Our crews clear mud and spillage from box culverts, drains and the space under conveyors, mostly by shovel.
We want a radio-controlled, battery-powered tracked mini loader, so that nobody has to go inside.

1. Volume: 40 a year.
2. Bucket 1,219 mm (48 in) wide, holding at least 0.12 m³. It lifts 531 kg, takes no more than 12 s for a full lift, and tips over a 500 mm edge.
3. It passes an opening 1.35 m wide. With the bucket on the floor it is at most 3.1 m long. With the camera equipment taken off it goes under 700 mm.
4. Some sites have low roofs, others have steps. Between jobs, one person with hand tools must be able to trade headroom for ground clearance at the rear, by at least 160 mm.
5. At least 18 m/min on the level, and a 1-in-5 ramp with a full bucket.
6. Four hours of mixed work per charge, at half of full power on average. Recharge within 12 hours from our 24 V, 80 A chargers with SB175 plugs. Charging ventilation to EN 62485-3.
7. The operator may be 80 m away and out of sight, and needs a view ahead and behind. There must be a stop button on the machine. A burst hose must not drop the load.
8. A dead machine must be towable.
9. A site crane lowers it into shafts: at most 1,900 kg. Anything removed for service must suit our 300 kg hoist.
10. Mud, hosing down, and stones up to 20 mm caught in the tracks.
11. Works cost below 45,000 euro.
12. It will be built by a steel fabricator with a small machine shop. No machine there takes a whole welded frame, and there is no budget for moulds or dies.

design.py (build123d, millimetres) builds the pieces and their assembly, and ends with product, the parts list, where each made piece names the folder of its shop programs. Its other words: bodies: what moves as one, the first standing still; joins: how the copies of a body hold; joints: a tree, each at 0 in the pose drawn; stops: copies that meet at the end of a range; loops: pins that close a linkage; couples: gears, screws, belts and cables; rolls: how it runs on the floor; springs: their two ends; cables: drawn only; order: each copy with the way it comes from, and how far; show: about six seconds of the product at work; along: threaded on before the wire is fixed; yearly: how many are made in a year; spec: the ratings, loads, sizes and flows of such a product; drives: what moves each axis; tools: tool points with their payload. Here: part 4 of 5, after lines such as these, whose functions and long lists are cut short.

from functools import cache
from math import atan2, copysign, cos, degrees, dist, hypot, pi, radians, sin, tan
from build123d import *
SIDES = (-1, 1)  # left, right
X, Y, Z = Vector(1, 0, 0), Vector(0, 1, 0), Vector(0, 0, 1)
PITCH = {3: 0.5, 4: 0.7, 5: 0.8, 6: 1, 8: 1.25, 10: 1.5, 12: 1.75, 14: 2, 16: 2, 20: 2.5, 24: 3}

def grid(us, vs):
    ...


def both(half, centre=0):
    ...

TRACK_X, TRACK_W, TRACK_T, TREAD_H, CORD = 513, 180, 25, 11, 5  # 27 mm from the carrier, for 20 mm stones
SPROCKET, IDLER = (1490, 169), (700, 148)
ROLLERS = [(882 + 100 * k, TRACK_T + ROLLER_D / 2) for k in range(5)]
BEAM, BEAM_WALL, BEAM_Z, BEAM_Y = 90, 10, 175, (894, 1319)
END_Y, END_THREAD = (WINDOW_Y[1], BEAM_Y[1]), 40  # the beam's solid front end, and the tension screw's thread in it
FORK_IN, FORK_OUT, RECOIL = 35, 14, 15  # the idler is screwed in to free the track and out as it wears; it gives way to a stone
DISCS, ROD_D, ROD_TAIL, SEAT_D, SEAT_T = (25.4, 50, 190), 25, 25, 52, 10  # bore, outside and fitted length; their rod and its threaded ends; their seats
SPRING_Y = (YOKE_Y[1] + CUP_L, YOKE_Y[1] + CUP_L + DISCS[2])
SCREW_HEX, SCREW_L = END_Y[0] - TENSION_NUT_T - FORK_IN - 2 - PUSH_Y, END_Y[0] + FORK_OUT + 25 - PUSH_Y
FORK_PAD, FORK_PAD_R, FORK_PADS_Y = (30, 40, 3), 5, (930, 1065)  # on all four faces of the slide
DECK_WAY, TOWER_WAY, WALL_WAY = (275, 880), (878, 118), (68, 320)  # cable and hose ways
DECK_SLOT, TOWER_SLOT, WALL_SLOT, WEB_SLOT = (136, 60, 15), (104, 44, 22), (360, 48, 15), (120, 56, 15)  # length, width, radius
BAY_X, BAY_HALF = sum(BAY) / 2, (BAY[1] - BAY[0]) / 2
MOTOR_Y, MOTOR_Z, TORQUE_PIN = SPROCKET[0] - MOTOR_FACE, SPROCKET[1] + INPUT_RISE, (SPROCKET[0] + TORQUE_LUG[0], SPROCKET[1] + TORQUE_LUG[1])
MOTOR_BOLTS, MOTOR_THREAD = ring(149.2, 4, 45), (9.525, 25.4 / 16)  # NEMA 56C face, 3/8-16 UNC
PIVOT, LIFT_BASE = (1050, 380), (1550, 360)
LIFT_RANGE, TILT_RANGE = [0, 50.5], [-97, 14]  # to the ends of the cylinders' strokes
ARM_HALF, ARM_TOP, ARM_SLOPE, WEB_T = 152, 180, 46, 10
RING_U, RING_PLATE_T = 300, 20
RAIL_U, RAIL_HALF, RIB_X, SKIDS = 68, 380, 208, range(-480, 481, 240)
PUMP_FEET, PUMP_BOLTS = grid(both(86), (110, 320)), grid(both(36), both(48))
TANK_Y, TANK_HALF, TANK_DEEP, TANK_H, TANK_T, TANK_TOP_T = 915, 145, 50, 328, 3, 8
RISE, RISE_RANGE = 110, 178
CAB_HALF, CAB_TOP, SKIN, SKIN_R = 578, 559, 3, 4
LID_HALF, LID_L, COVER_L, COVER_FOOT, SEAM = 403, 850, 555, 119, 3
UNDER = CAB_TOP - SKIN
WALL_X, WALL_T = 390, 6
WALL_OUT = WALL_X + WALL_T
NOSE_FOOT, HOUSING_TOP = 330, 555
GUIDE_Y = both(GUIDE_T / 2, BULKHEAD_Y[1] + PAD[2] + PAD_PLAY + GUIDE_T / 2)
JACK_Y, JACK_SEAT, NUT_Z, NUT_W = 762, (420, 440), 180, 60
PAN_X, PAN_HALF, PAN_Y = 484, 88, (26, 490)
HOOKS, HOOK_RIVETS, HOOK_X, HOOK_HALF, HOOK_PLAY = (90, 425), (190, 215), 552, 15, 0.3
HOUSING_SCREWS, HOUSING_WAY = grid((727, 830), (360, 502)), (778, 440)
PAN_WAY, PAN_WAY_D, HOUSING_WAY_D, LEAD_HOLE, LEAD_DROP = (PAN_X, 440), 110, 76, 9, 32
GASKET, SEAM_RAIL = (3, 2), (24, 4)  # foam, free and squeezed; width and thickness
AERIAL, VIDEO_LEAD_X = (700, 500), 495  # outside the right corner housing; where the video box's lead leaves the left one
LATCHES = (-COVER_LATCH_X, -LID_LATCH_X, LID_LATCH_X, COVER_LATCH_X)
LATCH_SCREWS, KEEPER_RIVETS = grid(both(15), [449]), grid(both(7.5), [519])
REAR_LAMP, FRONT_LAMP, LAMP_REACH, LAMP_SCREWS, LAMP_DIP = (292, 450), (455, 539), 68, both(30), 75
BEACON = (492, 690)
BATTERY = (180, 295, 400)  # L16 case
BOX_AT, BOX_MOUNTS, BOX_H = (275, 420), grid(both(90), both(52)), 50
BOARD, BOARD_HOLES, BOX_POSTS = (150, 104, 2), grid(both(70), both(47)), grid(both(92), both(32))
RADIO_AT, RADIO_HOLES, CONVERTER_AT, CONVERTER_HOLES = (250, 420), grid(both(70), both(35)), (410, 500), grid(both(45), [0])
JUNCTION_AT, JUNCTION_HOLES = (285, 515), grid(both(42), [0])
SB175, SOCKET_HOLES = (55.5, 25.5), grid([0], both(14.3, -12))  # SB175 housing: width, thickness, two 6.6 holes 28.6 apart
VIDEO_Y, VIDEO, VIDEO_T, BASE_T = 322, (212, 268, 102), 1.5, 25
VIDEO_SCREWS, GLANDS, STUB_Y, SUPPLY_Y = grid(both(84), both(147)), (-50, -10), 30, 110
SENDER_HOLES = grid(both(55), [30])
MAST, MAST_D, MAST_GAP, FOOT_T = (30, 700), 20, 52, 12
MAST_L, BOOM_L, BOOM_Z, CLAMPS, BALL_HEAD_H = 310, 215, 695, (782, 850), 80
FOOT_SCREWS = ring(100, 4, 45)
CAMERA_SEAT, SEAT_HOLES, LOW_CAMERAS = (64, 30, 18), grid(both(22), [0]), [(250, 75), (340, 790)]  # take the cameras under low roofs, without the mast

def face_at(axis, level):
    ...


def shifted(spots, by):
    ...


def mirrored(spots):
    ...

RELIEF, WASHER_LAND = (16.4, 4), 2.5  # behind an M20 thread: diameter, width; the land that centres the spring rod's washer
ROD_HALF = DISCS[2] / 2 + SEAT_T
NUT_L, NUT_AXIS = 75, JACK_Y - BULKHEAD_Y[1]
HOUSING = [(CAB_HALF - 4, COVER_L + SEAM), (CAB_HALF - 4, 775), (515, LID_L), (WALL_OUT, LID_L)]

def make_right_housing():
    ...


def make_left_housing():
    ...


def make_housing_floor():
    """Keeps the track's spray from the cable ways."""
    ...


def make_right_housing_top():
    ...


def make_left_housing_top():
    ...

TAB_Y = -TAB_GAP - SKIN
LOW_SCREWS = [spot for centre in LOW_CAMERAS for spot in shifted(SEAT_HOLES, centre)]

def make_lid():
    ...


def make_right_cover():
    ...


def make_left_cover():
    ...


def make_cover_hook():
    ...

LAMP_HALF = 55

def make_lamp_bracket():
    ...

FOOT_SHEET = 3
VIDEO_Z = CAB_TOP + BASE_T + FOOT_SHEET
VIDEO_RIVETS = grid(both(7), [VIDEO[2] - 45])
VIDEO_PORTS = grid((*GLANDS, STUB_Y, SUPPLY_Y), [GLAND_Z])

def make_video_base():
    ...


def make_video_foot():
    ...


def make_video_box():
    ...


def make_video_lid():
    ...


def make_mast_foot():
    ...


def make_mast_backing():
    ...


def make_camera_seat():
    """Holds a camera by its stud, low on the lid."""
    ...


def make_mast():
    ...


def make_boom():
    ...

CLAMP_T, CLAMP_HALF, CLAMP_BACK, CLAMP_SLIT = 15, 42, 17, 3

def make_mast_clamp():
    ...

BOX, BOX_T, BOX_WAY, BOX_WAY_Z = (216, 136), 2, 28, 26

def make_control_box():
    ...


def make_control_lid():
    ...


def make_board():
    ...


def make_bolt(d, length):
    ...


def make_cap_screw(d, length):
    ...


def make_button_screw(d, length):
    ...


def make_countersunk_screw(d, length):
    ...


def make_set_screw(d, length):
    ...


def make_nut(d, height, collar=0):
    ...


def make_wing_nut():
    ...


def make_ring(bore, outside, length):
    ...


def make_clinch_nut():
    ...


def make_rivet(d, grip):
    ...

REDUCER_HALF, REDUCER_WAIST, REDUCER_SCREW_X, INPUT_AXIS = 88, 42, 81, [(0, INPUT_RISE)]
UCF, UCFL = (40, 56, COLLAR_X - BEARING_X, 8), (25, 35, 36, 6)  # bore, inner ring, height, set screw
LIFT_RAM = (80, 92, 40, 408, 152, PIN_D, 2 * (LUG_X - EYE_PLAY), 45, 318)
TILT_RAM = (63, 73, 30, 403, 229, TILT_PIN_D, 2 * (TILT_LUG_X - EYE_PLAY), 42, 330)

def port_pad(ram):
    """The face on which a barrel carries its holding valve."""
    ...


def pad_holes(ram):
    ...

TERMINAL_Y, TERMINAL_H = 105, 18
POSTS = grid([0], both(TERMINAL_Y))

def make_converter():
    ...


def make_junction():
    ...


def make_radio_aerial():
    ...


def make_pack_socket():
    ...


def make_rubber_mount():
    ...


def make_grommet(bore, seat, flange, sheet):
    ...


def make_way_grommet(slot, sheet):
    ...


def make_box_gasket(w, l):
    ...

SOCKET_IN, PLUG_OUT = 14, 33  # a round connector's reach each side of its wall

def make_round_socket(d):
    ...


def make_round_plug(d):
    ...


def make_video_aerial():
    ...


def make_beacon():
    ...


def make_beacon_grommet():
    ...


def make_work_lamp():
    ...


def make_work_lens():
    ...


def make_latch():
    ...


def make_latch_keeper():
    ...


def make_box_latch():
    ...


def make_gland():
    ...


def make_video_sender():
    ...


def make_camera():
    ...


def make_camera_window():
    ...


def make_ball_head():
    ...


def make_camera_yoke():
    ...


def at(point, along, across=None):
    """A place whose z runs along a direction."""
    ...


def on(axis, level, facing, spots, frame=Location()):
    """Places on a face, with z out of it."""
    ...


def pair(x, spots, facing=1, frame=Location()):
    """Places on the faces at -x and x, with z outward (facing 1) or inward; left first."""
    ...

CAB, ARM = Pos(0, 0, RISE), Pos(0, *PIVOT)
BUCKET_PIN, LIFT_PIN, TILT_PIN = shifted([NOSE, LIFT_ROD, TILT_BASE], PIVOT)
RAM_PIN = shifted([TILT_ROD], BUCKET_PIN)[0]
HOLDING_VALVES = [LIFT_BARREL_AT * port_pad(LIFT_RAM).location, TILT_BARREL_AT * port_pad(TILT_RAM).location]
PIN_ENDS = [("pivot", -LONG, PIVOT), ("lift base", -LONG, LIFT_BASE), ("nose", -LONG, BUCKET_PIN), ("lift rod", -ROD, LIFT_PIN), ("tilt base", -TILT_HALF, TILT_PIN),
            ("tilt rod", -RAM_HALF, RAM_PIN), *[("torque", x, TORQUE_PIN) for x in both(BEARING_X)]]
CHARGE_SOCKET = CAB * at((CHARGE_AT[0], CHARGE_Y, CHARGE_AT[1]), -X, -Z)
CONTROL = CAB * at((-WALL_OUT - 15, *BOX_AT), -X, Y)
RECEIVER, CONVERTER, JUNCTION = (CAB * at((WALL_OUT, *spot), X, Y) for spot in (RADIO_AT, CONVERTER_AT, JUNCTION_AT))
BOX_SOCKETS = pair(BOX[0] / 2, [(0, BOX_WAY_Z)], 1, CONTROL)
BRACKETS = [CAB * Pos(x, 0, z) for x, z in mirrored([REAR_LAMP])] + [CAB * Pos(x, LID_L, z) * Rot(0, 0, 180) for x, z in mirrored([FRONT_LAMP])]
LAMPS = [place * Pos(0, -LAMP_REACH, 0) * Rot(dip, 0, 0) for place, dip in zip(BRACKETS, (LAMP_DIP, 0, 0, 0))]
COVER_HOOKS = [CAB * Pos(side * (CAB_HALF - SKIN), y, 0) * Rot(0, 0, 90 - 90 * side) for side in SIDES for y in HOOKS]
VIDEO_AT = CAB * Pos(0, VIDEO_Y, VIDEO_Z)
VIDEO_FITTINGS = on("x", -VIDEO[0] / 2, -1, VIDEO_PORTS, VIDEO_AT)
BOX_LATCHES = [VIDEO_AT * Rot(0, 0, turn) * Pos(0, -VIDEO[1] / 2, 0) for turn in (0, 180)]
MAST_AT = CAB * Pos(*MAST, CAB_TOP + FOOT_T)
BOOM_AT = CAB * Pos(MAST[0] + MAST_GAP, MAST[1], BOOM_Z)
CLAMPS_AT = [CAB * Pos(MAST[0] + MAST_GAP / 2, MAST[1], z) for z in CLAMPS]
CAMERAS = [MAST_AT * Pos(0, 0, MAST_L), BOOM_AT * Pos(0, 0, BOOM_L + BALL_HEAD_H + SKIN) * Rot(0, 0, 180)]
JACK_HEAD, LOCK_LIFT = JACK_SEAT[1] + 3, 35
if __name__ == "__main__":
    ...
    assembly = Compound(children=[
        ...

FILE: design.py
        on("x", HOUSING[0][0], 1, [AERIAL], CAB)[0] * make_radio_aerial(),  # Radio aerial-1
        on("x", HOUSING[0][0] - SKIN, -1, [AERIAL], CAB)[0] * make_nut(20, 10),  # Aerial nut-1
        CHARGE_SOCKET * make_pack_socket(),  # Charge socket-1
        *[place * make_cap_screw(6, 35) for place in on("y", SB175[1], 1, SOCKET_HOLES, CHARGE_SOCKET)],  # Charge screw
        CONVERTER * make_converter(),  # Converter-1
        JUNCTION * make_junction(),  # Lamp junction-1
        *[place * make_button_screw(6, 12) for holes, unit in ((RADIO_HOLES, RECEIVER), (CONVERTER_HOLES, CONVERTER), (JUNCTION_HOLES, JUNCTION)) for place in on("z", 6, 1, holes, unit)],  # Radio screw
        *[place * make_rubber_mount() for place in on("z", -15, 1, BOX_MOUNTS, CONTROL)],  # Rubber mount
        CONTROL * make_control_box(),  # Control box-1
        *[place * make_button_screw(6, 8) for place in on("z", BOX_T, 1, BOX_MOUNTS, CONTROL)],  # Mount screw
        *[place * make_ring(3, 4.2, 10) for place in on("z", 0, 1, BOARD_HOLES, CONTROL)],  # Board standoff
        *[place * make_ring(4, 7.1, BOX_H) for place in on("z", 0, 1, BOX_POSTS, CONTROL)],  # Lid standoff
        CONTROL * Pos(0, 0, 10) * make_board(),  # Control board-1
        *[place * make_button_screw(3, 6) for place in on("z", 10 + BOARD[2], 1, BOARD_HOLES, CONTROL)],  # Board screw
        *[place * make_round_socket(BOX_WAY) for place in BOX_SOCKETS],  # Box socket
        *[place * Pos(0, 0, -BOX_T - 5) * make_ring(BOX_WAY, 35, 5) for place in BOX_SOCKETS],  # Socket nut
        *[place * make_round_plug(BOX_WAY) for place in BOX_SOCKETS],  # Box plug
        CONTROL * Pos(0, 0, BOX_H) * make_box_gasket(*BOX),  # Control gasket-1
        CONTROL * Pos(0, 0, BOX_H) * make_control_lid(),  # Control lid-1
        *[place * make_button_screw(4, 10) for place in on("z", BOX_H + BOX_T, 1, BOX_POSTS, CONTROL)],  # Control lid screw

        CAB * make_left_housing(),  # Left housing-1
        CAB * make_right_housing(),  # Right housing-1
        CAB * make_left_housing_top(),  # Left housing top-1
        CAB * make_right_housing_top(),  # Right housing top-1
        *[CAB * Pos(0, 0, NOSE_FOOT - SKIN / 2) * Rot(0, turn, 0) * make_housing_floor() for turn in (180, 0)],  # Housing floor
        *[place * make_clinch_nut() for place in pair(WALL_OUT + SKIN, HOUSING_SCREWS, 1, CAB)],  # Housing nut
        *[place * make_button_screw(6, 16) for place in pair(WALL_X, HOUSING_SCREWS, -1, CAB)],  # Housing screw
        CAB * Pos(-BEACON[0], BEACON[1], HOUSING_TOP) * make_beacon_grommet(),  # Beacon grommet-1
        CAB * Pos(-BEACON[0], BEACON[1], HOUSING_TOP) * make_beacon(),  # Beacon-1
        *[place * make_grommet(PAN_WAY_D - 8, PAN_WAY_D, PAN_WAY_D + 12, WALL_T) for place in on("y", PAN_Y[1], 1, mirrored([PAN_WAY]), CAB)],  # Pan grommet
        *[CAB * at((side * WALL_OUT, *WALL_WAY), X * side, Z) * make_way_grommet(WALL_SLOT, WALL_T) for side in SIDES],  # Bay grommet
        *[place * make_grommet(HOUSING_WAY_D - 8, HOUSING_WAY_D, HOUSING_WAY_D + 12, WALL_T + SKIN) for place in pair(WALL_X, [HOUSING_WAY], -1, CAB)],  # Wall grommet
        *[place * at((0, 0, -LEAD_DROP), -Y) * make_grommet(5.2, LEAD_HOLE, 14, WALL_T) for place in BRACKETS[:2]],  # Rear lead grommet
        *[place * make_grommet(5.2, LEAD_HOLE, 14, SKIN) for place in on("y", LID_L, 1, grid((*both(FRONT_LAMP[0]), -VIDEO_LEAD_X), [FRONT_LAMP[1] - LEAD_DROP]), CAB)],  # Front lead grommet
        *[place * make_lamp_bracket() for place in BRACKETS],  # Lamp bracket
        *[place * make_clinch_nut() for bracket in BRACKETS[2:] for place in on("y", SKIN, 1, grid(LAMP_SCREWS, [0]), bracket)],  # Bracket nut
        *[place * make_button_screw(6, 8) for bracket in BRACKETS[:2] for place in on("y", -SKIN, -1, grid(LAMP_SCREWS, [0]), bracket)],  # Rear bracket screw
        *[place * make_button_screw(6, 12) for bracket in BRACKETS[2:] for place in on("y", -SKIN, -1, grid(LAMP_SCREWS, [0]), bracket)],  # Front bracket screw
        *[place * make_work_lamp() for place in LAMPS],  # Work lamp
        *[place * make_work_lens() for place in LAMPS],  # Work lamp lens
        *[place * make_button_screw(6, 12) for side in SIDES for lamp in LAMPS for place in on("x", side * (LAMP_HALF + SKIN), side, [(0, 0)], lamp)],  # Lamp screw

        CAB * make_left_cover(),  # Left cover-1
        CAB * make_right_cover(),  # Right cover-1
        *[place * make_cover_hook() for place in COVER_HOOKS],  # Cover hook
        *[place * make_rivet(4, 6) for place in pair(CAB_HALF, grid(HOOKS, HOOK_RIVETS), 1, CAB)],  # Hook rivet
        CAB * make_lid(),  # Lid-1
        *[CAB * Pos(x, 0, 0) * make_latch_keeper() for x in LATCHES],  # Latch keeper
        *[place * make_rivet(4, 5) for x in LATCHES for place in on("y", TAB_Y - 2, -1, shifted(KEEPER_RIVETS, (x, 0)), CAB)],  # Keeper rivet
        *[CAB * Pos(x, 0, 0) * make_latch() for x in LATCHES],  # Draw latch
        *[place * make_button_screw(4, 8) for x in LATCHES for place in on("y", -3, -1, shifted(LATCH_SCREWS, (x, 0)), CAB)],  # Latch screw

        CAB * Pos(0, VIDEO_Y, CAB_TOP) * make_video_base(),  # Video base-1
        VIDEO_AT * Pos(0, 0, -FOOT_SHEET) * make_video_foot(),  # Video foot-1
        VIDEO_AT * make_video_box(),  # Video box-1
        VIDEO_AT * Pos(0, 0, VIDEO[2] + GASKET[1]) * make_box_gasket(*VIDEO[:2]),  # Video gasket-1
        VIDEO_AT * Pos(0, 0, VIDEO[2] + GASKET[1] + VIDEO_T) * Rot(180, 0, 0) * make_video_lid(),  # Video lid-1
        *[place * make_button_screw(6, 35) for place in on("z", 0, 1, VIDEO_SCREWS, VIDEO_AT)],  # Video screw
        *[place * make_clinch_nut() for place in on("z", UNDER - VIDEO_Z, -1, VIDEO_SCREWS, VIDEO_AT)],  # Video nut
        *[place * make_box_latch() for place in BOX_LATCHES],  # Box latch
        *[place * make_rivet(3, 3) for latch in BOX_LATCHES for place in on("y", -1.5, -1, VIDEO_RIVETS, latch)],  # Box rivet
        *[place * make_gland() for place in VIDEO_FITTINGS[:2]],  # Cable gland
        VIDEO_FITTINGS[2] * make_video_aerial(),  # Video aerial-1
        VIDEO_FITTINGS[3] * make_round_socket(20),  # Video socket-1
        VIDEO_FITTINGS[3] * make_round_plug(20),  # Video plug-1
        *[place * make_nut(20, 10) for place in on("x", VIDEO_T - VIDEO[0] / 2, 1, VIDEO_PORTS, VIDEO_AT)],  # Gland nut
        VIDEO_AT * Pos(0, 0, VIDEO_T) * make_video_sender(),  # Video transmitter-1
        *[place * make_button_screw(3, 8) for place in on("z", VIDEO_T + 2.5, 1, SENDER_HOLES, VIDEO_AT)],  # Transmitter screw
        MAST_AT * Pos(0, 0, -FOOT_T) * make_mast_foot(),  # Mast foot-1
        CAB * Pos(*MAST, UNDER) * make_mast_backing(),  # Mast backing-1
        *[place * make_button_screw(6, 25) for place in on("z", 0, 1, FOOT_SCREWS, MAST_AT)],  # Foot screw
        *[CAB * Pos(*spot, CAB_TOP) * make_camera_seat() for spot in LOW_CAMERAS],  # Camera seat
        *[place * make_clinch_nut() for place in on("z", UNDER, -1, LOW_SCREWS, CAB)],  # Seat nut
        *[place * make_button_screw(6, 25) for place in on("z", CAB_TOP + CAMERA_SEAT[2], 1, LOW_SCREWS, CAB)],  # Seat screw
        *[place * make_set_screw(8, 10) for place in on("z", CAB_TOP + CAMERA_SEAT[2], 1, LOW_CAMERAS, CAB)],  # Seat plug
        MAST_AT * make_mast(),  # Mast-1
        MAST_AT * at((0, 0, 0.2 - FOOT_T), -Z) * make_countersunk_screw(8, 25),  # Mast screw-1
        BOOM_AT * make_boom(),  # Boom-1
        BOOM_AT * Pos(0, 0, BOOM_L) * make_ball_head(),  # Ball head-1
        BOOM_AT * Pos(0, 0, BOOM_L + BALL_HEAD_H) * make_camera_yoke(),  # Camera yoke-1
        *[place * make_mast_clamp() for place in CLAMPS_AT],  # Mast clamp
        *[place * at((0, CLAMP_BACK, 0), Y) * make_bolt(6, 45) for place in CLAMPS_AT],  # Clamp bolt
        *[place * at((0, -CLAMP_BACK, 0), -Y, X) * make_wing_nut() for place in CLAMPS_AT],  # Wing nut
        *[place * make_camera() for place in CAMERAS],  # Camera
        *[place * make_camera_window() for place in CAMERAS],  # Camera window
    ])


# ---------------------------------------------------------------- the product
def n(name, last, first=1):
    """Names of a piece's copies."""
    return [f"{name}-{k}" for k in range(first, last + 1)]


def one(k, *names):
    return [f"{name}-{k}" for name in names]


def made(material, finish, *names):
    return {name: {"folder": name.lower().replace(" ", "_"), "material": material, "finish": finish} for name in names}


def stock(size, *names):
    return {name: {"bought": size} for name in names}


def unit(name, finish, grams, material="mild steel S235", **more):
    return {"bought": name, "finish": finish, "material": material, "grams": grams, **more}


def threads(axis, d, a, b, spots=((0, 0),), male=False, pitch=None):
    ends = [[list(face_at(axis, level).from_local_coords(spot)) for level in (a, b)] for spot in spots]
    return [{"male": male, "d": d, "pitch": pitch or PITCH[d], "from": start, "to": end} for start, end in ends]


def join(kind, hosts, guests):
    """Joins each guest to its host: one host for all, or the hosts in turn."""
    return [[guest, hosts[k % len(hosts)], kind] for k, guest in enumerate(guests)]


def weld(host, *guests):
    return join("weld", [host], guests)


def put(names, way=Z, travel=60):
    return [{"put": [names] if isinstance(names, str) else names, "from": list(way), "travel": travel}]


def each(names, way=Z, travel=60):
    return [step for name in names for step in put(name, way, travel)]


def outside_in(name, count, travel=60, facing=1, first=1):
    """count copies from the left, then as many from the right."""
    return put(n(name, first + count - 1, first), -X * facing, travel) + put(n(name, first + 2 * count - 1, first + count), X * facing, travel)


def group(name, *steps):
    return [{"group": name, "steps": [step for some in steps for step in some]}]


def first(*names):
    return [{"put": list(names)}]


def hinge(name, base, centre, x=0, **more):
    return {"name": name, "type": "hinge", "on": base, "moves": name, "at": [x, *centre], "axis": [1, 0, 0], **more}


def ram_joints(name, base, foot, eye, ram):
    length = dist(foot, eye)
    way = [0, (eye[0] - foot[0]) / length, (eye[1] - foot[1]) / length]
    return [hinge(f"{name} barrel", base, foot, range=[-12, 12]),
            {"name": f"{name} rod", "type": "slide", "on": f"{name} barrel", "moves": f"{name} rod", "at": [0, *eye], "axis": way, "range": [ram[3] - length, ram[3] + ram[4] - length]}]


S355, S235, C45, ALLOY, ALU, STAINLESS = "structural steel S355", "mild steel S235", "steel C45", "alloy steel 42CrMo4", "aluminium 5052-H32", "stainless steel 304"
HARD_STAINLESS = "stainless steel 420"
BLACK, GREY, YELLOW, ZINC = "#1c1d20 paint", "#3a3c42 paint", "#e2ae12 paint", "zinc steel"
MOTOR = "24 V 1.5 kW 1610 rpm permanent-magnet motor, IP67, NEMA 56C, with thermistor, encoder and spring-applied brake with hand release"
REDUCER = "helical-bevel gearbox reducer 75:1, 820 N m, 40 mm hollow shaft, sealed"
LIFT, TILT = (f"hydraulic cylinder {ram[0]}/{ram[2]} x {ram[4]}, 210 bar, with valve pad and maintenance-free bushed eyes" for ram in (LIFT_RAM, TILT_RAM))
WORK_LAMP, CAMERA, STOP = "LED work lamp 24 V 24 W, IP67", "camera 12 V 2 W, IP68, on a swivel foot", "emergency stop switch 22 mm, 24 V 10 A"
ROLLER_BEARING, BOX_PLUG, VIDEO_PLUG = "cylindrical roller bearing NJ205 C3, 25 x 52 x 15", "keyed push-pull connector, 29 poles of 5 A, IP67, M28", "keyed push-pull connector, 2 poles, IP67, M20"
INNER_BEARING, OUTER_BEARING = (f"sealed spherical roller flange bearing, {size}, ductile iron housing" for size in ("40 mm bore, four bolts, C0 90 kN", "25 mm bore, two bolts, C0 44 kN"))
IDLER_BEARING, SEAL = "tapered roller bearing 30205, 25 x 52 x 16.25, C0 33 kN", "double lip shaft seal 32 x 52 x 7"  # the main lip faces outward, so fresh grease purges it
FOAM = "self-adhesive closed-cell foam gasket strip"
HANDS = {1: "left", 2: "right"}

pieces = {
    **made(S235, BLACK, "Belly", "Bay wall", "Ledge", "Beam cap", "Beam plate", "Left deck", "Right deck", "Tie plate", "Tank half", "Tank floor", "Tank top",
           "Carrier floor", "Left wall", "Right wall", "Nose bar", "Bay pan", "Bay sill", "Seam rail", "Cross tube", "Pack divider", "Pack rail", "Pack guide", "Guide bar", "Charge pad", "Pack tray", "Pack strap",
           "Rear panel", "Panel strip", "Left housing", "Right housing", "Left housing top", "Right housing top", "Housing floor", "Lamp bracket"),
    **made(S355, BLACK, "Chassis side", "Tower", "Base lug", "Base brace", "Outrigger", "Track beam", "Left beam end", "Right beam end", "Guide plate", "Jack bracket", "Bulkhead", "Tow bar", "Tow plate", "Tow eye",
           "Keel", "Keel flange", "Fork plate", "Fork yoke", "Fork slide", "Bearing plate", "Scraper", "Idler disc"),
    **made(S355, ZINC, "Slide end", "Spring seat"),
    **made(S235, GREY, "Top web", "Bottom web", "Bucket cap", "Bucket rail"),
    **made(S355, GREY, "Arm side", "Arm tube", "Lift lug", "Tilt lug", "Ring plate", "Bucket shell", "Bucket side", "Pivot ear", "Ram ear", "Bucket rib", "Skid"),
    **made(C45, ZINC, "Roller housing", "Roller wheel", "Idler hub", "Idler sleeve", "Spring cup", "Tension screw", "Sprocket hub", "Gib"),
    **made(HARD_STAINLESS, "stainless steel", "Idler spacer"),
    "Roller spacer": {"folder": "idler_spacer", "material": HARD_STAINLESS, "finish": "stainless steel"},
    **made("wear steel 450 HB", BLACK, "Sprocket"),
    **made(S235, ZINC, "Pin keeper", "Jack lock", "Gib shim", "Wiper retainer"),
    **made("rubber NBR", "black rubber", "Wiper"),
    **made(ALLOY, ZINC, "Drive shaft", "Roller axle", "Idler axle", "Spring rod", "Long pin", "Rod pin", "Tilt pin", "Ram pin", "Torque pin"),
    **made("wear steel 450 HB", GREY, "Cutting edge"),
    **made("phosphor bronze", "bronze", "Bush", "Jack nut", "Fork pad"),
    **made(ALU, YELLOW, "Lid", "Left cover", "Right cover"),
    **made(ALU, "aluminium", "Cover hook", "Power plate", "Control box", "Control lid", "Mast backing"),
    **made("aluminium 6061-T6", BLACK, "Mast foot", "Mast", "Boom", "Mast clamp", "Camera seat"),
    **made(STAINLESS, "stainless steel", "Video foot", "Video box", "Video lid", "Fork shim"),
    **made("acetal (POM)", "black plastic", "Video base"),
    **made("FR4", "green plastic", "Control board"),

    # Screws without a lock nut are set with medium thread locker, the plugs of the camera seats with grease. The bolts of the bearing plates and flange bearings are of grade 10.9.
    **stock("ISO4017 M6x45", "Clamp bolt"), **stock("ISO4017 M8x25", "Deck bolt"), **stock("ISO4017 M10x20", "Keeper bolt"), **stock("ISO4017 M16x40", "Bearing plate bolt"),
    **stock("ISO4017 M10x30", "Jack nut bolt", "Pack bolt"), **stock("ISO4017 M10x35", "Sprocket bolt", "Scraper bolt", "Tow bolt"),
    **stock("ISO4017 M12x25", "Idler bolt"), **stock("ISO4017 M12x35", "Gib bolt"), **stock("ISO4017 M14x30", "Inner bearing bolt", "Outer bearing bolt"),
    **stock("ISO4017 M24x300", "Jack screw"), **stock("ISO4762 M4x16", "Slide end screw"),
    **stock("ISO4762 M4x45", "Fan screw"), **stock("ISO4762 M5x10", "Unit screw"), **stock("ISO4762 M6x12", "Strap screw"), **stock("ISO4762 M6x20", "Tank screw"),
    **stock("ISO4762 M6x35", "Socket screw", "Charge screw"), **stock("ISO4762 M6x40", "Hose clamp screw", "Holding screw"),
    **stock("ISO4762 M8x16", "Pump foot screw"), **stock("ISO4762 M8x20", "Valve screw"), **stock("ISO4762 M8x25", "Pump screw"), **stock("ISO4762 M10x20", "Keel screw"),
    **stock("ISO7380 M3x6", "Board screw"), **stock("ISO7380 M3x8", "Transmitter screw"), **stock("ISO7380 M4x8", "Latch screw"),
    **stock("ISO7380 M4x10", "Control lid screw"), **stock("ISO7380 M4x12", "Wiper screw"), **stock("ISO7380 M4x16", "Clip screw"), **stock("ISO7380 M6x8", "Mount screw", "Rear bracket screw"),
    **stock("ISO7380 M6x12", "Panel screw", "Plate screw", "Controller screw", "Radio screw", "Lamp screw", "Front bracket screw"),
    **stock("ISO7380 M6x16", "Housing screw"), **stock("ISO7380 M6x25", "Foot screw", "Seat screw"), **stock("ISO7380 M6x35", "Video screw"),
    **stock("ISO10642 M5x12", "Pad screw"), **stock("ISO10642 M8x25", "Mast screw"), **stock("ISO10642 M12x40", "Edge screw"),
    **stock("ISO4026 M6x5", "Outer set screw"), **stock("ISO4026 M8x8", "Inner set screw"), **stock("ISO4026 M8x10", "Reducer set screw", "Seat plug"),
    **stock("ISO4032 M20", "Spring nut"), **stock("ISO7089 M20", "Spring washer"), **stock("ISO4035 M20", "Tension nut"), **stock("ISO4035 M20x1.5", "Gland nut", "Aerial nut"), **stock("ISO4035 M24", "Jack lock nut"),
    **stock("ISO7040 M12", "Edge nut"), **stock("DIN315 M6", "Wing nut"), **stock("ISO7089 M10", "Pack washer"), **stock("ISO2338 12x30", "Bearing plate dowel"),
    **stock("CLINCH M6", "Strap nut", "Housing nut", "Bracket nut", "Video nut", "Seat nut"), **stock("STANDOFF M3x10", "Board standoff"), **stock(f"STANDOFF M4x{BOX_H}", "Lid standoff"),
    **stock("RIVET 3x3", "Box rivet"), **stock("RIVET 4x5", "Keeper rivet"), **stock("RIVET 4x6", "Hook rivet"),

    "Track": unit("rubber track 180 x 72 x 34, steel corded", "black rubber", 30000, "rubber NR"),
    "Reducer housing": unit(REDUCER, "#4a5563 paint", 26500, "cast iron"),
    "Reducer wheel": unit(REDUCER, "steel", 6000, "case-hardening steel 16MnCr5", threads=threads("z", 8, 30, 20, grid(both(REDUCER_SCREW_X), [0]))),
    "Reducer pinion": unit(REDUCER, "steel", 1000, "case-hardening steel 16MnCr5"),
    "Torque bush": unit("rubber bush for a torque arm, 25 x 50 x 84", "black rubber", 150, "rubber NR"),
    "Motor stator": unit(MOTOR, BLACK, 21000, threads=threads("y", MOTOR_THREAD[0], 0, -18, MOTOR_BOLTS, pitch=MOTOR_THREAD[1])),
    "Motor screw": unit("socket cap screw 3/8-16 UNC x 1 inch", ZINC, 22, threads=threads("z", MOTOR_THREAD[0], 0, -25.4, male=True, pitch=MOTOR_THREAD[1])),
    "Motor rotor": unit(MOTOR, "copper", 11000),
    "Brake": unit(MOTOR, ZINC, 2600),
    "Brake disc": unit(MOTOR, "steel", 400),
    "Encoder": unit(MOTOR, "black plastic", 120, "PA6-GF30"),
    "Encoder wheel": unit(MOTOR, "steel", 60),
    "Fan": unit("fan 120 x 38 with finger guard, 24 V 12 W, 250 m3/h, IP68", "black plastic", 400, "PBT-GF30 V0"),
    "Release plug": unit("blanking plug 20 mm, for 12 mm plate", "black rubber", 6, "rubber EPDM"),
    "Reducer key": unit("parallel key DIN 6885 A 12 x 8 x 125", "steel", 92, C45),
    "Hub key": unit("parallel key DIN 6885 A 12 x 8 x 63", "steel", 45, C45),
    "Inner bearing housing": unit(INNER_BEARING, BLACK, 1700, "ductile iron"),
    "Inner bearing ring": unit(INNER_BEARING, "steel", 500, threads=threads("x", 8, UCF[1] / 2, UCF[0] / 2, [(0, UCF[2] - 6)])),
    "Outer bearing housing": unit(OUTER_BEARING, BLACK, 560, "ductile iron"),
    "Outer bearing ring": unit(OUTER_BEARING, "steel", 160, threads=threads("x", 6, UCFL[1] / 2, UCFL[0] / 2, [(0, UCFL[2] - 5)])),
    "Roller bearing outer": unit(ROLLER_BEARING, "steel", 100, "bearing steel 100Cr6"),
    "Roller bearing inner": unit(ROLLER_BEARING, "steel", 40, "bearing steel 100Cr6"),
    "Roller seal": unit(SEAL, "black rubber", 18, "rubber NBR"),
    "Idler seal": unit(SEAL, "black rubber", 18, "rubber NBR"),
    "Idler bearing outer": unit(IDLER_BEARING, "steel", 55, "bearing steel 100Cr6"),
    "Idler bearing inner": unit(IDLER_BEARING, "steel", 95, "bearing steel 100Cr6"),
    "Idler washer": unit("large washer DIN 9021 M12", ZINC, 22),
    "Idler grease bolt": unit("greaseable hexagon bolt M12 x 25 with flush nipple", ZINC, 35, threads=threads("z", 12, 0, -25, male=True)),
    "Roller nipple": unit("flush grease nipple DIN 3405 A M8", ZINC, 4, threads=threads("z", 8, 0, -6.5, male=True)),
    "Recoil spring": unit("stack of 68 disc springs DIN 2093 50 x 25.4 x 2.5 in nested pairs, free length 217.6", "blackened steel", 1950, "spring steel"),
    "Grease nipple": unit("grease nipple DIN 71412 A M6", ZINC, 4, threads=threads("z", 6, 0, -5, male=True)),
    "Lifting ring": unit("folding swivel load ring M20, 2.5 t in any direction", ZINC, 600, ALLOY, threads=threads("z", 20, -WEB_T, -WEB_T - RING_PLATE_T, male=True)),
    "Lock pin": unit("hitch pin 25 x 355 with ring and linch pin", ZINC, 1500, ALLOY),
    "Arm shim": unit("shim ring DIN 988 30 x 42 x 2", "steel", 11),
    "Thrust washer": unit("graphite-plugged bronze thrust washer 24 x 46 x 3", "bronze", 30, "sintered bronze"),
    "Slide pad": unit("graphite-plugged bronze wear plate 28 x 50 x 5", "bronze", 55, "phosphor bronze"),
    "Lift barrel": unit(LIFT, BLACK, 7500, threads=threads("y", 6, port_pad(LIFT_RAM).origin.Y, port_pad(LIFT_RAM).origin.Y + 10, pad_holes(LIFT_RAM))),
    "Lift rod": unit(LIFT, "chrome", 4800),
    "Tilt barrel": unit(TILT, BLACK, 4800, threads=threads("y", 6, port_pad(TILT_RAM).origin.Y, port_pad(TILT_RAM).origin.Y + 10, pad_holes(TILT_RAM))),
    "Tilt rod": unit(TILT, "chrome", 3000),
    "Holding valve": unit("dual counterbalance valve, flange mounted, set to 180 bar", ZINC, 1200),
    "Pump motor": unit("24 V 1.5 kW 2500 rpm pump motor on a foot", "#c9ccd4 paint", 27000, threads=threads("y", 8, 0, 18, PUMP_BOLTS)),
    "Gear pump": unit("gear pump 2.1 cm3, 5 l/min at 140 bar", "aluminium", 2200, "aluminium A356"),
    "Valve bank": unit("manifold with two size 03 proportional valves 24 V 30 W and relief valve 140 bar", "aluminium", 6000, "aluminium 6061-T6"),
    "Hose clamp": unit("twin hose clamp 13 mm", "black plastic", 35, "PP"),
    "Filler cap": unit("filler breather M24 x 1.5", ZINC, 220, threads=threads("z", 24, 0, -TANK_TOP_T, male=True, pitch=1.5)),
    "Return filter": unit("return filter 10 micron M24 x 1.5", "aluminium", 450, "aluminium A380", threads=threads("z", 24, 0, -TANK_TOP_T, male=True, pitch=1.5)),
    "Suction pipe": unit("suction elbow with dip pipe M24 x 1.5", ZINC, 420, threads=threads("z", 24, 0, -TANK_TOP_T, male=True, pitch=1.5)),
    "Battery": unit("AGM lead battery L16, 6 V 435 Ah", "#55585e plastic", 56000, "PP", threads=threads("z", 8, BATTERY[2] + TERMINAL_H, BATTERY[2] + 4, POSTS)),
    "Post boot": unit("insulating boot for a battery post", "black rubber", 8, "rubber EPDM"),
    "Fuse": unit("battery terminal fuse 175 A 58 V, M8, with cover", "red plastic", 140, "PBT-GF30 V0", threads=threads("z", 8, TERMINAL_H, TERMINAL_H - 11, male=True)),
    "Pack socket": unit("battery connector SB175 socket, 175 A", "red plastic", 200, "PC"),
    "Pack plug": unit("battery connector SB175 plug, 175 A", "red plastic", 200, "PC"),
    "Charge socket": unit("battery connector SB175 socket, 175 A, with dust cover and a 10 A pilot switch that the plug opens", "red plastic", 240, "PC"),
    "Fuse block": unit("fuse block 32 V, opening at the top: three ways of 150 A and one of 2 A on its bus, separate ones of 125 A and 15 A", "black plastic", 300, "PBT-GF30 V0"),
    "Pack pad": unit("self-adhesive rubber strip 300 x 50 x 5", "black rubber", 90, "rubber EPDM"),
    "Strap pad": unit("self-adhesive rubber strip 560 x 50 x 5", "black rubber", 170, "rubber EPDM"),
    "Contactor": unit("sealed contactor 24 V 400 A", "black plastic", 800, "PBT-GF30 V0"),
    "Minus bar": unit("bus bar 400 A on insulators", "copper", 900, "copper"),
    "Traction controller": unit("traction controller 24 V 250 A, IP65, with enable input and terminal boots", "#2b3550 plastic", 1800, "aluminium A380"),
    "Radio receiver": unit("proportional radio receiver 24 V 5 W, IP66, with 5 V serial output and 10 A stop relay", "#d8a018 plastic", 600, "PC"),
    "Radio aerial": unit("low-profile aerial, IP67, M20 x 1.5 stud", "black plastic", 90, "PC", threads=threads("z", 20, 0, -16, male=True, pitch=1.5)),
    "Converter": unit("potted converter 24 V to 12 V 60 W, IP67", "aluminium", 300, "aluminium A380"),
    "Lamp junction": unit("junction box for four cables, 24 V 10 A, IP67", "black plastic", 60, "PC"),
    "Rubber mount": unit("rubber mount 20 x 15, M6 stud and nut", "black rubber", 15, "rubber NR", threads=threads("z", 6, 0, -WALL_T, male=True) + threads("z", 6, 15, 7)),
    "Box socket": unit(f"socket of a {BOX_PLUG}", "black plastic", 30, "PA6-GF30", threads=threads("z", BOX_WAY, 0, -SOCKET_IN, male=True, pitch=1.5)),
    "Box plug": unit(f"plug of a {BOX_PLUG}", "black plastic", 35, "PA6-GF30"),
    "Socket nut": unit("ring nut M28 x 1.5", "black plastic", 3, "PA6", threads=threads("z", BOX_WAY, 0, 5, pitch=1.5)),
    "Pan grommet": unit("slit membrane grommet 102 in 110", "black rubber", 35, "rubber NBR"),
    "Wall grommet": unit("slit membrane grommet 68 in 76", "black rubber", 25, "rubber NBR"),
    "Deck grommet": unit("slit membrane grommet for an opening 136 x 60", "black rubber", 45, "rubber NBR"),
    "Tower grommet": unit("oval grommet for a slot 104 x 44", "black rubber", 25, "rubber NBR"),
    "Tray grommet": unit("grommet 11.5 in 20", "black rubber", 3, "rubber EPDM"),
    "Rear lead grommet": unit("grommet 5 in 9, for 6 mm plate", "black rubber", 1, "rubber EPDM"),
    "Front lead grommet": unit("grommet 5 in 9, for 3 mm sheet", "black rubber", 1, "rubber EPDM"),
    "Web grommet": unit("grommet for an opening 120 x 56", "black rubber", 30, "rubber NBR"),
    "Bay grommet": unit("grommet edging for an opening 360 x 48", "black rubber", 60, "rubber EPDM"),
    "Seam gasket": unit(f"{FOAM} 24 x 3", "black rubber", 5, "foam"),
    "Panel gasket": unit(f"{FOAM} 6 x 3", "black rubber", 2, "foam"),
    "Control gasket": unit(f"{FOAM} 8 x 3", "black rubber", 3, "foam"),
    "Video gasket": unit(f"{FOAM} 8 x 3", "black rubber", 4, "foam"),
    "Lamp grommet": unit("grommet for a 2 inch lamp", "black rubber", 18, "rubber EPDM"),
    "Beacon grommet": unit("grommet for a 6 inch oval lamp", "black rubber", 45, "rubber EPDM"),
    "Red lamp": unit("red LED marker lamp 2 inch, 24 V 1 W", "#d02530 plastic", 40, "PC"),
    "Amber lamp": unit("amber LED marker lamp 2 inch, 24 V 1 W", "#f0a010 plastic", 40, "PC"),
    "Beacon": unit("amber LED flashing lamp, 6 inch oval, 24 V 5 W", "#e08a18 plastic", 160, "PC"),
    "Work lamp": unit(WORK_LAMP, BLACK, 520, "aluminium A380", threads=[t for side in SIDES for t in threads("x", 6, side * LAMP_HALF, side * (LAMP_HALF - 12))]),
    "Work lamp lens": unit(WORK_LAMP, "#f2f4f8 plastic", 50, "PC"),
    "Battery gauge": unit("battery gauge and hour meter 52 mm, 24 V 1 W", "#c8c8c8 plastic", 90, "PC", threads=threads("z", 52, -WALL_T, -30, male=True, pitch=1.5)),
    "Reverse alarm": unit("panel sounder 52 mm, 24 V 2 W", "#8c8a84 plastic", 90, "PC", threads=threads("z", 52, -WALL_T, -30, male=True, pitch=1.5)),
    "Key switch": unit("key switch 22 mm, 24 V 16 A", "chrome", 70, "zinc", threads=threads("z", 22, -WALL_T, -20, male=True, pitch=1.5)),
    "Stop switch": unit(STOP, "black plastic", 60, "PA6-GF30", threads=threads("z", 22, -WALL_T, -20, male=True, pitch=1.5)),
    "Stop button": unit(STOP, "#d8262c plastic", 15, "PC"),
    "Instrument nut": unit("ring nut M52 x 1.5", "black plastic", 8, "PA6", threads=threads("z", 52, 0, 8, pitch=1.5)),
    "Switch nut": unit("ring nut M22 x 1.5", "black plastic", 3, "PA6", threads=threads("z", 22, 0, 6, pitch=1.5)),
    "Cable tie mount": unit("cable tie mount M4", "black plastic", 3, "PA6", threads=threads("z", 4, 0, 12)),
    "Draw latch": unit("adjustable draw latch", ZINC, 110),
    "Latch keeper": unit("keeper of a draw latch", ZINC, 14),
    "Box latch": unit("small draw latch", "stainless steel", 20, STAINLESS),
    "Cable gland": unit("cable gland M20 x 1.5", "black plastic", 12, "PA6", threads=threads("z", 20, 0, -12, male=True, pitch=1.5)),
    "Video aerial": unit("stub aerial, IP67, M20 x 1.5 stud", "black plastic", 60, "PC", threads=threads("z", 20, 0, -SOCKET_IN, male=True, pitch=1.5)),
    "Video socket": unit(f"socket of a {VIDEO_PLUG}", "black plastic", 15, "PA6-GF30", threads=threads("z", 20, 0, -SOCKET_IN, male=True, pitch=1.5)),
    "Video plug": unit(f"plug of a {VIDEO_PLUG}", "black plastic", 18, "PA6-GF30"),
    "Video transmitter": unit("two-channel video transmitter 12 V 8 W", "black plastic", 500, "aluminium 6063-T6"),
    "Camera": unit(CAMERA, "aluminium", 380, "aluminium A380", threads=threads("z", 8, 0, -14, male=True)),
    "Camera window": unit(CAMERA, "#14161a plastic", 25, "glass"),

    "Ball head": unit("ball head M8", BLACK, 150, "aluminium 6061-T6", threads=threads("z", 8, 0, -14, male=True) + threads("z", 8, BALL_HEAD_H, BALL_HEAD_H - 14)),
    "Camera yoke": unit("camera yoke with two knobs", BLACK, 90, ALU),
}
pieces["Jack nut"]["threads"] = threads("z", 24, *both(NUT_W / 2), [(0, NUT_AXIS)])
pieces["Spring rod"]["threads"] = [t for end, land in ((-1, WASHER_LAND), (1, 0)) for t in threads("z", 20, end * (ROD_HALF + land + RELIEF[1]), end * (ROD_HALF + ROD_TAIL), male=True)]
pieces["Tension screw"]["threads"] = threads("z", 20, 0, ROD_TAIL + 4) + threads("z", 20, SCREW_HEX + RELIEF[1], SCREW_L, male=True)
for name in ("Left beam end", "Right beam end"):
    pieces[name]["threads"] = threads("y", 20, END_Y[0], END_Y[0] + END_THREAD, [(0, BEAM_Z)])

bodies = {
    "chassis": ["Belly-1"],
    "lift": n("Arm side", 2) + n("Arm tube", 2) + n("Lift lug", 2) + n("Tilt lug", 2) + n("Bush", 4) + n("Grease nipple", 2) + n("Pin keeper", 5, 4) + n("Keeper bolt", 5, 4)
            + one(1, "Top web", "Bottom web", "Ring plate", "Lifting ring", "Web grommet", "Hose clamp", "Hose clamp screw", "Rod pin", "Tilt pin"),
    "tilt": n("Bucket side", 2) + n("Pivot ear", 2) + n("Ram ear", 2) + n("Bucket rib", 2) + n("Skid", len(SKIDS)) + n("Edge screw", 7) + n("Edge nut", 7) + ["Arm shim-2", "Arm shim-4"]
            + one(1, "Bucket shell", "Bucket cap", "Bucket rail", "Cutting edge", "Ram pin") + one(3, "Long pin", "Pin keeper", "Keeper bolt") + one(6, "Pin keeper", "Keeper bolt"),
    "lift barrel": ["Lift barrel-1", "Holding valve-1", *n("Holding screw", 4)], "lift rod": ["Lift rod-1"],
    "tilt barrel": ["Tilt barrel-1", "Holding valve-2", *n("Holding screw", 8, 5)], "tilt rod": ["Tilt rod-1"],
    "jack": ["Jack screw-1", *n("Jack lock nut", 2)], "jack lock": ["Jack lock-1"],
    "rear height": [copy for name, count in {
        "Jack nut": 1, "Jack nut bolt": 4, "Gib": 2, "Gib shim": 2, "Gib bolt": 8, "Slide pad": 8, "Pad screw": 16, "Carrier floor": 1, "Left wall": 1, "Right wall": 1, "Bulkhead": 1, "Nose bar": 1,
        "Tow bar": 1, "Bay pan": 2, "Cross tube": 4, "Bay sill": 2, "Seam rail": 2, "Seam gasket": 2, "Pack divider": 1, "Pack rail": 4, "Pack guide": 4, "Guide bar": 1, "Charge pad": 1,
        "Pack tray": 2, "Pack pad": 8, "Battery": 8, "Post boot": 14, "Fuse": 2, "Tray grommet": 4, "Pack strap": 2, "Strap pad": 2, "Strap nut": 8, "Strap screw": 8, "Pack washer": 4, "Pack bolt": 4,
        "Rear panel": 1, "Panel strip": 2, "Panel gasket": 1, "Panel screw": 8, "Tow plate": 1, "Tow eye": 1, "Tow bolt": 6,
        "Power plate": 1, "Plate screw": 6, "Pack socket": 2, "Pack plug": 2, "Socket screw": 4, "Contactor": 2, "Minus bar": 1, "Fuse block": 1, "Unit screw": 8, "Lamp grommet": 4,
        "Red lamp": 2, "Amber lamp": 2, "Battery gauge": 1, "Reverse alarm": 1, "Key switch": 1, "Stop switch": 1, "Stop button": 1, "Instrument nut": 2, "Switch nut": 2, "Clip screw": 2,
        "Cable tie mount": 2, "Traction controller": 2, "Controller screw": 8, "Radio receiver": 1, "Radio aerial": 1, "Aerial nut": 1, "Converter": 1, "Lamp junction": 1, "Radio screw": 8, "Charge socket": 1, "Charge screw": 2,
        "Rubber mount": 4, "Control box": 1, "Mount screw": 4, "Board standoff": 4, "Lid standoff": 4, "Control board": 1, "Board screw": 4, "Box socket": 2, "Socket nut": 2, "Box plug": 2,
        "Control gasket": 1, "Control lid": 1, "Control lid screw": 4, "Left housing": 1, "Right housing": 1, "Left housing top": 1, "Right housing top": 1, "Housing floor": 2,
        "Housing nut": 8, "Housing screw": 8, "Beacon grommet": 1, "Beacon": 1, "Lamp bracket": 4, "Bracket nut": 4, "Rear bracket screw": 4, "Front bracket screw": 4,
        "Work lamp": 4, "Work lamp lens": 4, "Lamp screw": 8, "Left cover": 1, "Right cover": 1, "Cover hook": 4, "Hook rivet": 8, "Lid": 1, "Latch keeper": 4, "Keeper rivet": 8, "Draw latch": 4,
        "Latch screw": 8, "Video base": 1, "Video foot": 1, "Video box": 1, "Video gasket": 1, "Video lid": 1, "Video screw": 4, "Video nut": 4, "Box latch": 2, "Box rivet": 4, "Cable gland": 2,
        "Video aerial": 1, "Video socket": 1, "Video plug": 1, "Gland nut": 4, "Video transmitter": 1, "Transmitter screw": 2, "Mast foot": 1, "Mast backing": 1, "Foot screw": 4, "Mast": 1,
        "Mast screw": 1, "Camera seat": 2, "Seat nut": 4, "Seat screw": 4, "Seat plug": 2, "Boom": 1, "Ball head": 1, "Camera yoke": 1, "Mast clamp": 2, "Clamp bolt": 2, "Wing nut": 2, "Camera": 2, "Camera window": 2,
        "Bay grommet": 2, "Pan grommet": 2, "Wall grommet": 2, "Rear lead grommet": 2, "Front lead grommet": 3}.items() for copy in n(name, count)],
}
# What is set with a spanner or by hand and then locked or latched (tension screws, lamp swivels, camera boom, latches, lid, covers, the arm's lock pin) has no joint
joints = [
    hinge("lift", "chassis", PIVOT, range=LIFT_RANGE),
    hinge("tilt", "lift", BUCKET_PIN, range=TILT_RANGE, after={"lift": LIFT_RANGE[1]}),
    *ram_joints("lift", "chassis", LIFT_BASE, LIFT_PIN, LIFT_RAM),
    *ram_joints("tilt", "lift", TILT_PIN, RAM_PIN, TILT_RAM),
    # the rear's height is set with a ratchet before a job, and locked
    {"name": "jack lock", "type": "slide", "on": "chassis", "moves": "jack lock", "at": [0, JACK_Y, JACK_HEAD], "axis": [0, 0, 1], "range": [0, LOCK_LIFT], "comes_out": True},
    {"name": "jack", "type": "hinge", "on": "chassis", "moves": "jack", "at": [0, JACK_Y, JACK_HEAD], "axis": [0, 0, -1],
     "range": [-RISE * 360 / PITCH[24], (RISE_RANGE - RISE) * 360 / PITCH[24]], "after": {"jack lock": LOCK_LIFT}},
    {"name": "rear height", "type": "slide", "on": "chassis", "moves": "rear height", "at": [0, sum(GUIDE_Y) / 2, NUT_Z + RISE], "axis": [0, 0, 1], "range": [-RISE, RISE_RANGE - RISE]},
]
couples = [{"follows": "rear height", "drive": "jack", "ratio": PITCH[24] / 360, "between": ["Jack nut-1", "Jack screw-1"]}]
# At 140 bar the lift cylinder gives 10800 N m at least. The tilt cylinder curls with its rod side: 2100 N m fully dumped, 4700 at best.
# Their "brake" is the holding valve on each barrel, which keeps the load up if a hose bursts.
drives = [{"joint": "lift", "by": ["Lift barrel-1", "Lift rod-1"], "rated": 10000, "peak": 10800, "speed": 5.6, "brake": True},
          {"joint": "tilt", "by": ["Tilt barrel-1", "Tilt rod-1"], "rated": 2100, "peak": 4700, "speed": 14, "brake": True}]
stops = [{"joint": "rear height", "at": end, "between": ["Jack nut-1", "Guide plate-1"]} for end in (-RISE, RISE_RANGE - RISE)]
springs = []
for k, hand in HANDS.items():
    side = SIDES[k - 1]
    bodies[f"{hand} fork"] = [*one(k, "Fork yoke", "Fork slide", "Slide end", "Spring cup", "Idler axle", "Idler sleeve", "Idler bolt", "Idler grease bolt"),
                              *[copy for end in (k, k + 2) for copy in one(end, "Idler bearing inner", "Idler spacer")],
                              *[copy for name, count in (("Fork plate", 2), ("Idler washer", 2), ("Slide end screw", 4), ("Fork pad", 8), ("Fork shim", 8)) for copy in n(name, count * k, count * (k - 1) + 1)]]
    joints += [{"name": f"{hand} fork", "type": "slide", "on": "chassis", "moves": f"{hand} fork", "at": [side * TRACK_X, FORK_PADS_Y[0], BEAM_Z], "axis": [0, 1, 0], "range": [0, RECOIL]}]
    stops += [{"joint": f"{hand} fork", "at": 0, "between": one(k, "Spring cup", "Spring washer")}, {"joint": f"{hand} fork", "at": RECOIL, "between": one(k, "Fork yoke", "Spring rod")}]
    springs += [{"copy": f"Recoil spring-{k}", "from": [f"{hand} fork", [side * TRACK_X, SPRING_Y[0], BEAM_Z]], "to": ["chassis", [side * TRACK_X, SPRING_Y[1], BEAM_Z]]}]
    bodies[f"{hand} track"] = one(k, "Drive shaft", "Reducer key", "Hub key", "Reducer wheel", "Reducer set screw", "Inner bearing ring", "Outer bearing ring", "Inner set screw", "Outer set screw",
                                  "Sprocket hub", "Sprocket") + [f"Hub key-{k + 2}"] + n("Sprocket bolt", 6 * k, 6 * k - 5)
    bodies[f"{hand} rotor"] = one(k, "Motor rotor", "Reducer pinion", "Brake disc", "Encoder wheel")
    bodies[f"{hand} idler"] = one(k, "Idler hub", "Idler disc", "Idler bearing outer", "Idler seal") + one(k + 2, "Idler bearing outer", "Idler seal")
    joints += [hinge(f"{hand} track", "chassis", SPROCKET, side * TRACK_X), hinge(f"{hand} idler", f"{hand} fork", IDLER, side * TRACK_X),
               {**hinge(f"{hand} rotor", "chassis", (MOTOR_Y, MOTOR_Z), side * BAY_X), "axis": [0, 1, 0]}]
    couples += [{"follows": f"{hand} rotor", "drive": f"{hand} track", "ratio": 75, "between": one(k, "Reducer pinion", "Reducer wheel"), "unit": True},
                {"follows": f"{hand} idler", "drive": f"{hand} track", "between": one(k, "Idler disc", "Sprocket"), "belt": f"Track-{k}"}]
    drives += [{"joint": f"{hand} track", "by": one(k, "Motor stator", "Motor rotor"), "rated": 625, "peak": 1000, "speed": 129, "brake": True}]  # 8.9 N m x 75 x 0.94; peak at the 130 A limit; 20.1 m/min
    for place, centre in enumerate(ROLLERS, 1):
        roller = 5 * (k - 1) + place
        bodies[f"{hand} roller {place}"] = [*one(roller, "Roller axle", "Roller nipple"), *[copy for end in (0, 10) for copy in one(roller + end, "Roller wheel", "Roller spacer", "Roller bearing inner")]]
        joints += [hinge(f"{hand} roller {place}", "chassis", centre, side * TRACK_X)]
        couples += [{"follows": f"{hand} roller {place}", "drive": f"{hand} track", "between": [f"Roller wheel-{roller + 10}", f"Sprocket-{k}"], "belt": f"Track-{k}"}]

KEPT_PINS = [*n("Long pin", 3), "Rod pin-1", "Tilt pin-1", "Ram pin-1", *n("Torque pin", 2)]  # in the order of their keepers
joins = [  # MIG fillet welds, unless noted
    *weld("Belly-1", *n("Chassis side", 2), *n("Tower", 2), *n("Base lug", 2), *n("Bay wall", 2), *n("Outrigger", 4)), *weld("Base brace-1", "Belly-1", *n("Tower", 2), *n("Base lug", 2)),
    *join("weld", n("Tower", 2), n("Bay wall", 2)), *join("weld", n("Chassis side", 2), n("Bay wall", 2)), *join("weld", n("Bay wall", 2), n("Tie plate", 2)),
    *weld("Guide plate-1", *n("Tower", 2)), *weld("Jack bracket-1", "Guide plate-1", *n("Tower", 2)),
    *[seam for k in HANDS for seam in (
        *weld(f"Chassis side-{k}", *n("Ledge", 2 * k, 2 * k - 1), *n("Outrigger", 2 * k, 2 * k - 1)), *weld(f"Tower-{k}", *n("Ledge", 2 * k, 2 * k - 1), *n("Outrigger", 2 * k, 2 * k - 1)),
        *weld(f"Track beam-{k}", f"Outrigger-{2 * k - 1}", f"Beam plate-{k}"), *weld(f"{HANDS[k].title()} beam end-1", f"Track beam-{k}", f"Outrigger-{2 * k}", f"Beam cap-{k}"),
        *weld(f"Fork yoke-{k}", *n("Fork plate", 2 * k, 2 * k - 1), f"Fork slide-{k}"), *weld(f"Keel-{k}", f"Keel flange-{k}"),
        *weld(f"Arm side-{k}", "Top web-1", "Bottom web-1", *n("Arm tube", 2)), *weld(f"Lift lug-{k}", "Top web-1", "Arm tube-1"), *weld(f"Tilt lug-{k}", "Top web-1"),
        *weld("Bucket shell-1", *one(k, "Bucket side", "Pivot ear", "Ram ear", "Bucket rib")), *weld("Bucket rail-1", *one(k, "Pivot ear", "Ram ear", "Bucket rib")),
        *weld(f"Bucket side-{k}", "Bucket cap-1"), *weld(f"Tank half-{k}", "Tank floor-1", "Tank top-1"),
        *weld(f"{HANDS[k].title()} wall-1", "Carrier floor-1", "Bulkhead-1", "Nose bar-1", "Tow bar-1", "Guide bar-1", f"Pack guide-{3 * k - 2}", *one(k, "Bay pan", "Seam rail")), *weld("Tow bar-1", f"Bay sill-{k}"),
        *weld(f"Bay pan-{k}", *n("Cross tube", 2 * k, 2 * k - 1), *one(k, "Bay sill", "Seam rail")),
        *weld(f"{HANDS[k].title()} housing-1", f"{HANDS[k].title()} housing top-1", f"Housing floor-{k}"))],
    *weld("Top web-1", "Ring plate-1"), *join("weld", KEPT_PINS, n("Pin keeper", 8)),
    *weld("Bucket shell-1", "Bucket cap-1", *n("Skid", len(SKIDS))), *weld("Tank half-1", "Tank half-2"),
    *weld("Carrier floor-1", "Bulkhead-1", "Tow bar-1", "Pack divider-1", *n("Pack guide", 4)), *weld("Bulkhead-1", "Pack divider-1", *n("Pack rail", 4)),
    *weld("Guide bar-1", *n("Pack guide", 3, 2)), *weld("Bay pan-1", "Charge pad-1"), *weld("Rear panel-1", *n("Panel strip", 2)), *weld("Tow plate-1", "Tow eye-1"),
    *weld("Video box-1", "Video foot-1"),  # spot welds
    *join("press", ["Keel-1"] * 5 + ["Keel-2"] * 5, n("Roller housing", 10)), *join("press", n("Roller housing", 10), n("Roller bearing outer", 20) + n("Roller seal", 20)),
    *join("press", n("Roller axle", 10), n("Roller bearing inner", 20) + n("Roller wheel", 20)),
    *join("press", n("Idler hub", 2), n("Idler disc", 2) + n("Idler bearing outer", 4) + n("Idler seal", 4)), *join("press", n("Arm tube", 2), n("Bush", 4)),
    *join("press", n("Drive shaft", 2), n("Reducer key", 2) + n("Hub key", 4) + n("Sprocket hub", 2)),  # the hubs go on at 250 C
    *join("press", n("Reducer housing", 2), n("Torque bush", 2)), *join("press", ["Left beam end-1"] * 2 + ["Right beam end-1"] * 2, n("Bearing plate dowel", 4)),
    *join("press", ["Pack tray-1"] * 2 + ["Pack tray-2"] * 2, n("Strap nut", 8)), *join("press", ["Lid-1"], n("Video nut", 4) + n("Seat nut", 4)),
    *join("press", ["Left housing-1"] * 4 + ["Right housing-1"] * 4, n("Housing nut", 8)), *join("press", ["Left housing-1"] * 2 + ["Right housing-1"] * 2, n("Bracket nut", 4)),
    *join("press", ["Control box-1"], n("Board standoff", 4) + n("Lid standoff", 4)),
    *join("press", [f"Battery-{k}" for k in (1, 1, 2, 2, 3, 4, 4, 5, 6, 6, 7, 7, 8, 8)], n("Post boot", 14)),
    *join("press", n("Pack socket", 2) + n("Box socket", 2) + ["Video socket-1"], n("Pack plug", 2) + n("Box plug", 2) + ["Video plug-1"]),  # held by their springs
    *join("glue", ["Pack tray-1"] * 4 + ["Pack tray-2"] * 4, n("Pack pad", 8)), *join("glue", n("Pack strap", 2) + n("Seam rail", 2), n("Strap pad", 2) + n("Seam gasket", 2)),
    *join("glue", one(1, "Video lid", "Control lid", "Rear panel"), one(1, "Video gasket", "Control gasket", "Panel gasket")),
    *join("snap", ["Left deck-1", "Right deck-1"], n("Deck grommet", 2)), *join("snap", n("Tower", 2), n("Tower grommet", 2)), *join("snap", ["Top web-1"], ["Web grommet-1"]),
    *join("snap", ["Chassis side-1"] * 2 + ["Chassis side-2"] * 2, n("Release plug", 4)), *join("snap", ["Left wall-1", "Right wall-1"], n("Bay grommet", 2)),
    *join("snap", ["Pack tray-1"] * 2 + ["Pack tray-2"] * 2, n("Tray grommet", 4)), *join("snap", ["Rear panel-1"], n("Lamp grommet", 4) + n("Rear lead grommet", 2)),
    *join("snap", ["Left housing top-1"], ["Beacon grommet-1"]), *join("snap", n("Bay pan", 2), n("Pan grommet", 2)),
    *join("snap", ["Left housing-1", "Right housing-1"], n("Wall grommet", 2) + n("Front lead grommet", 3)),
    *join("press", n("Lamp grommet", 4), n("Red lamp", 2) + n("Amber lamp", 2)), *join("press", ["Beacon grommet-1"], ["Beacon-1"]),
    *join("clamp", ["Mast-1"], n("Mast clamp", 2)), *join("clamp", ["Boom-1"], n("Mast clamp", 2)),
    *join("rests", ["Jack bracket-1"], ["Lock pin-1"]),
]


def pin_in(k, *path, turn=0):
    """Pin k with its welded keeper, swung round by turn once it is in, and the keeper's bolt."""
    name, x, centre = PIN_ENDS[k - 1]
    out = X * copysign(1, x)
    swing = {"turn": {"at": [x, *centre], "axis": [1, 0, 0], "angle": turn}} if turn else {}
    return [*group(f"pin {k}", first(KEPT_PINS[k - 1]), put(f"Pin keeper-{k}", out, 20)),
            {"put": [f"@pin {k}"], "path": list(path) or [list(out * 360)], **swing}, *put(f"Keeper bolt-{k}", out, 30)]


def cylinder(name, k):
    way = (HOLDING_VALVES[k - 1] * Pos(Z)).position - HOLDING_VALVES[k - 1].position
    return group(f"{name} cylinder", first(f"{name} barrel-1", f"{name} rod-1"), put(f"Holding valve-{k}", way), put(n("Holding screw", 4 * k, 4 * k - 3), way))
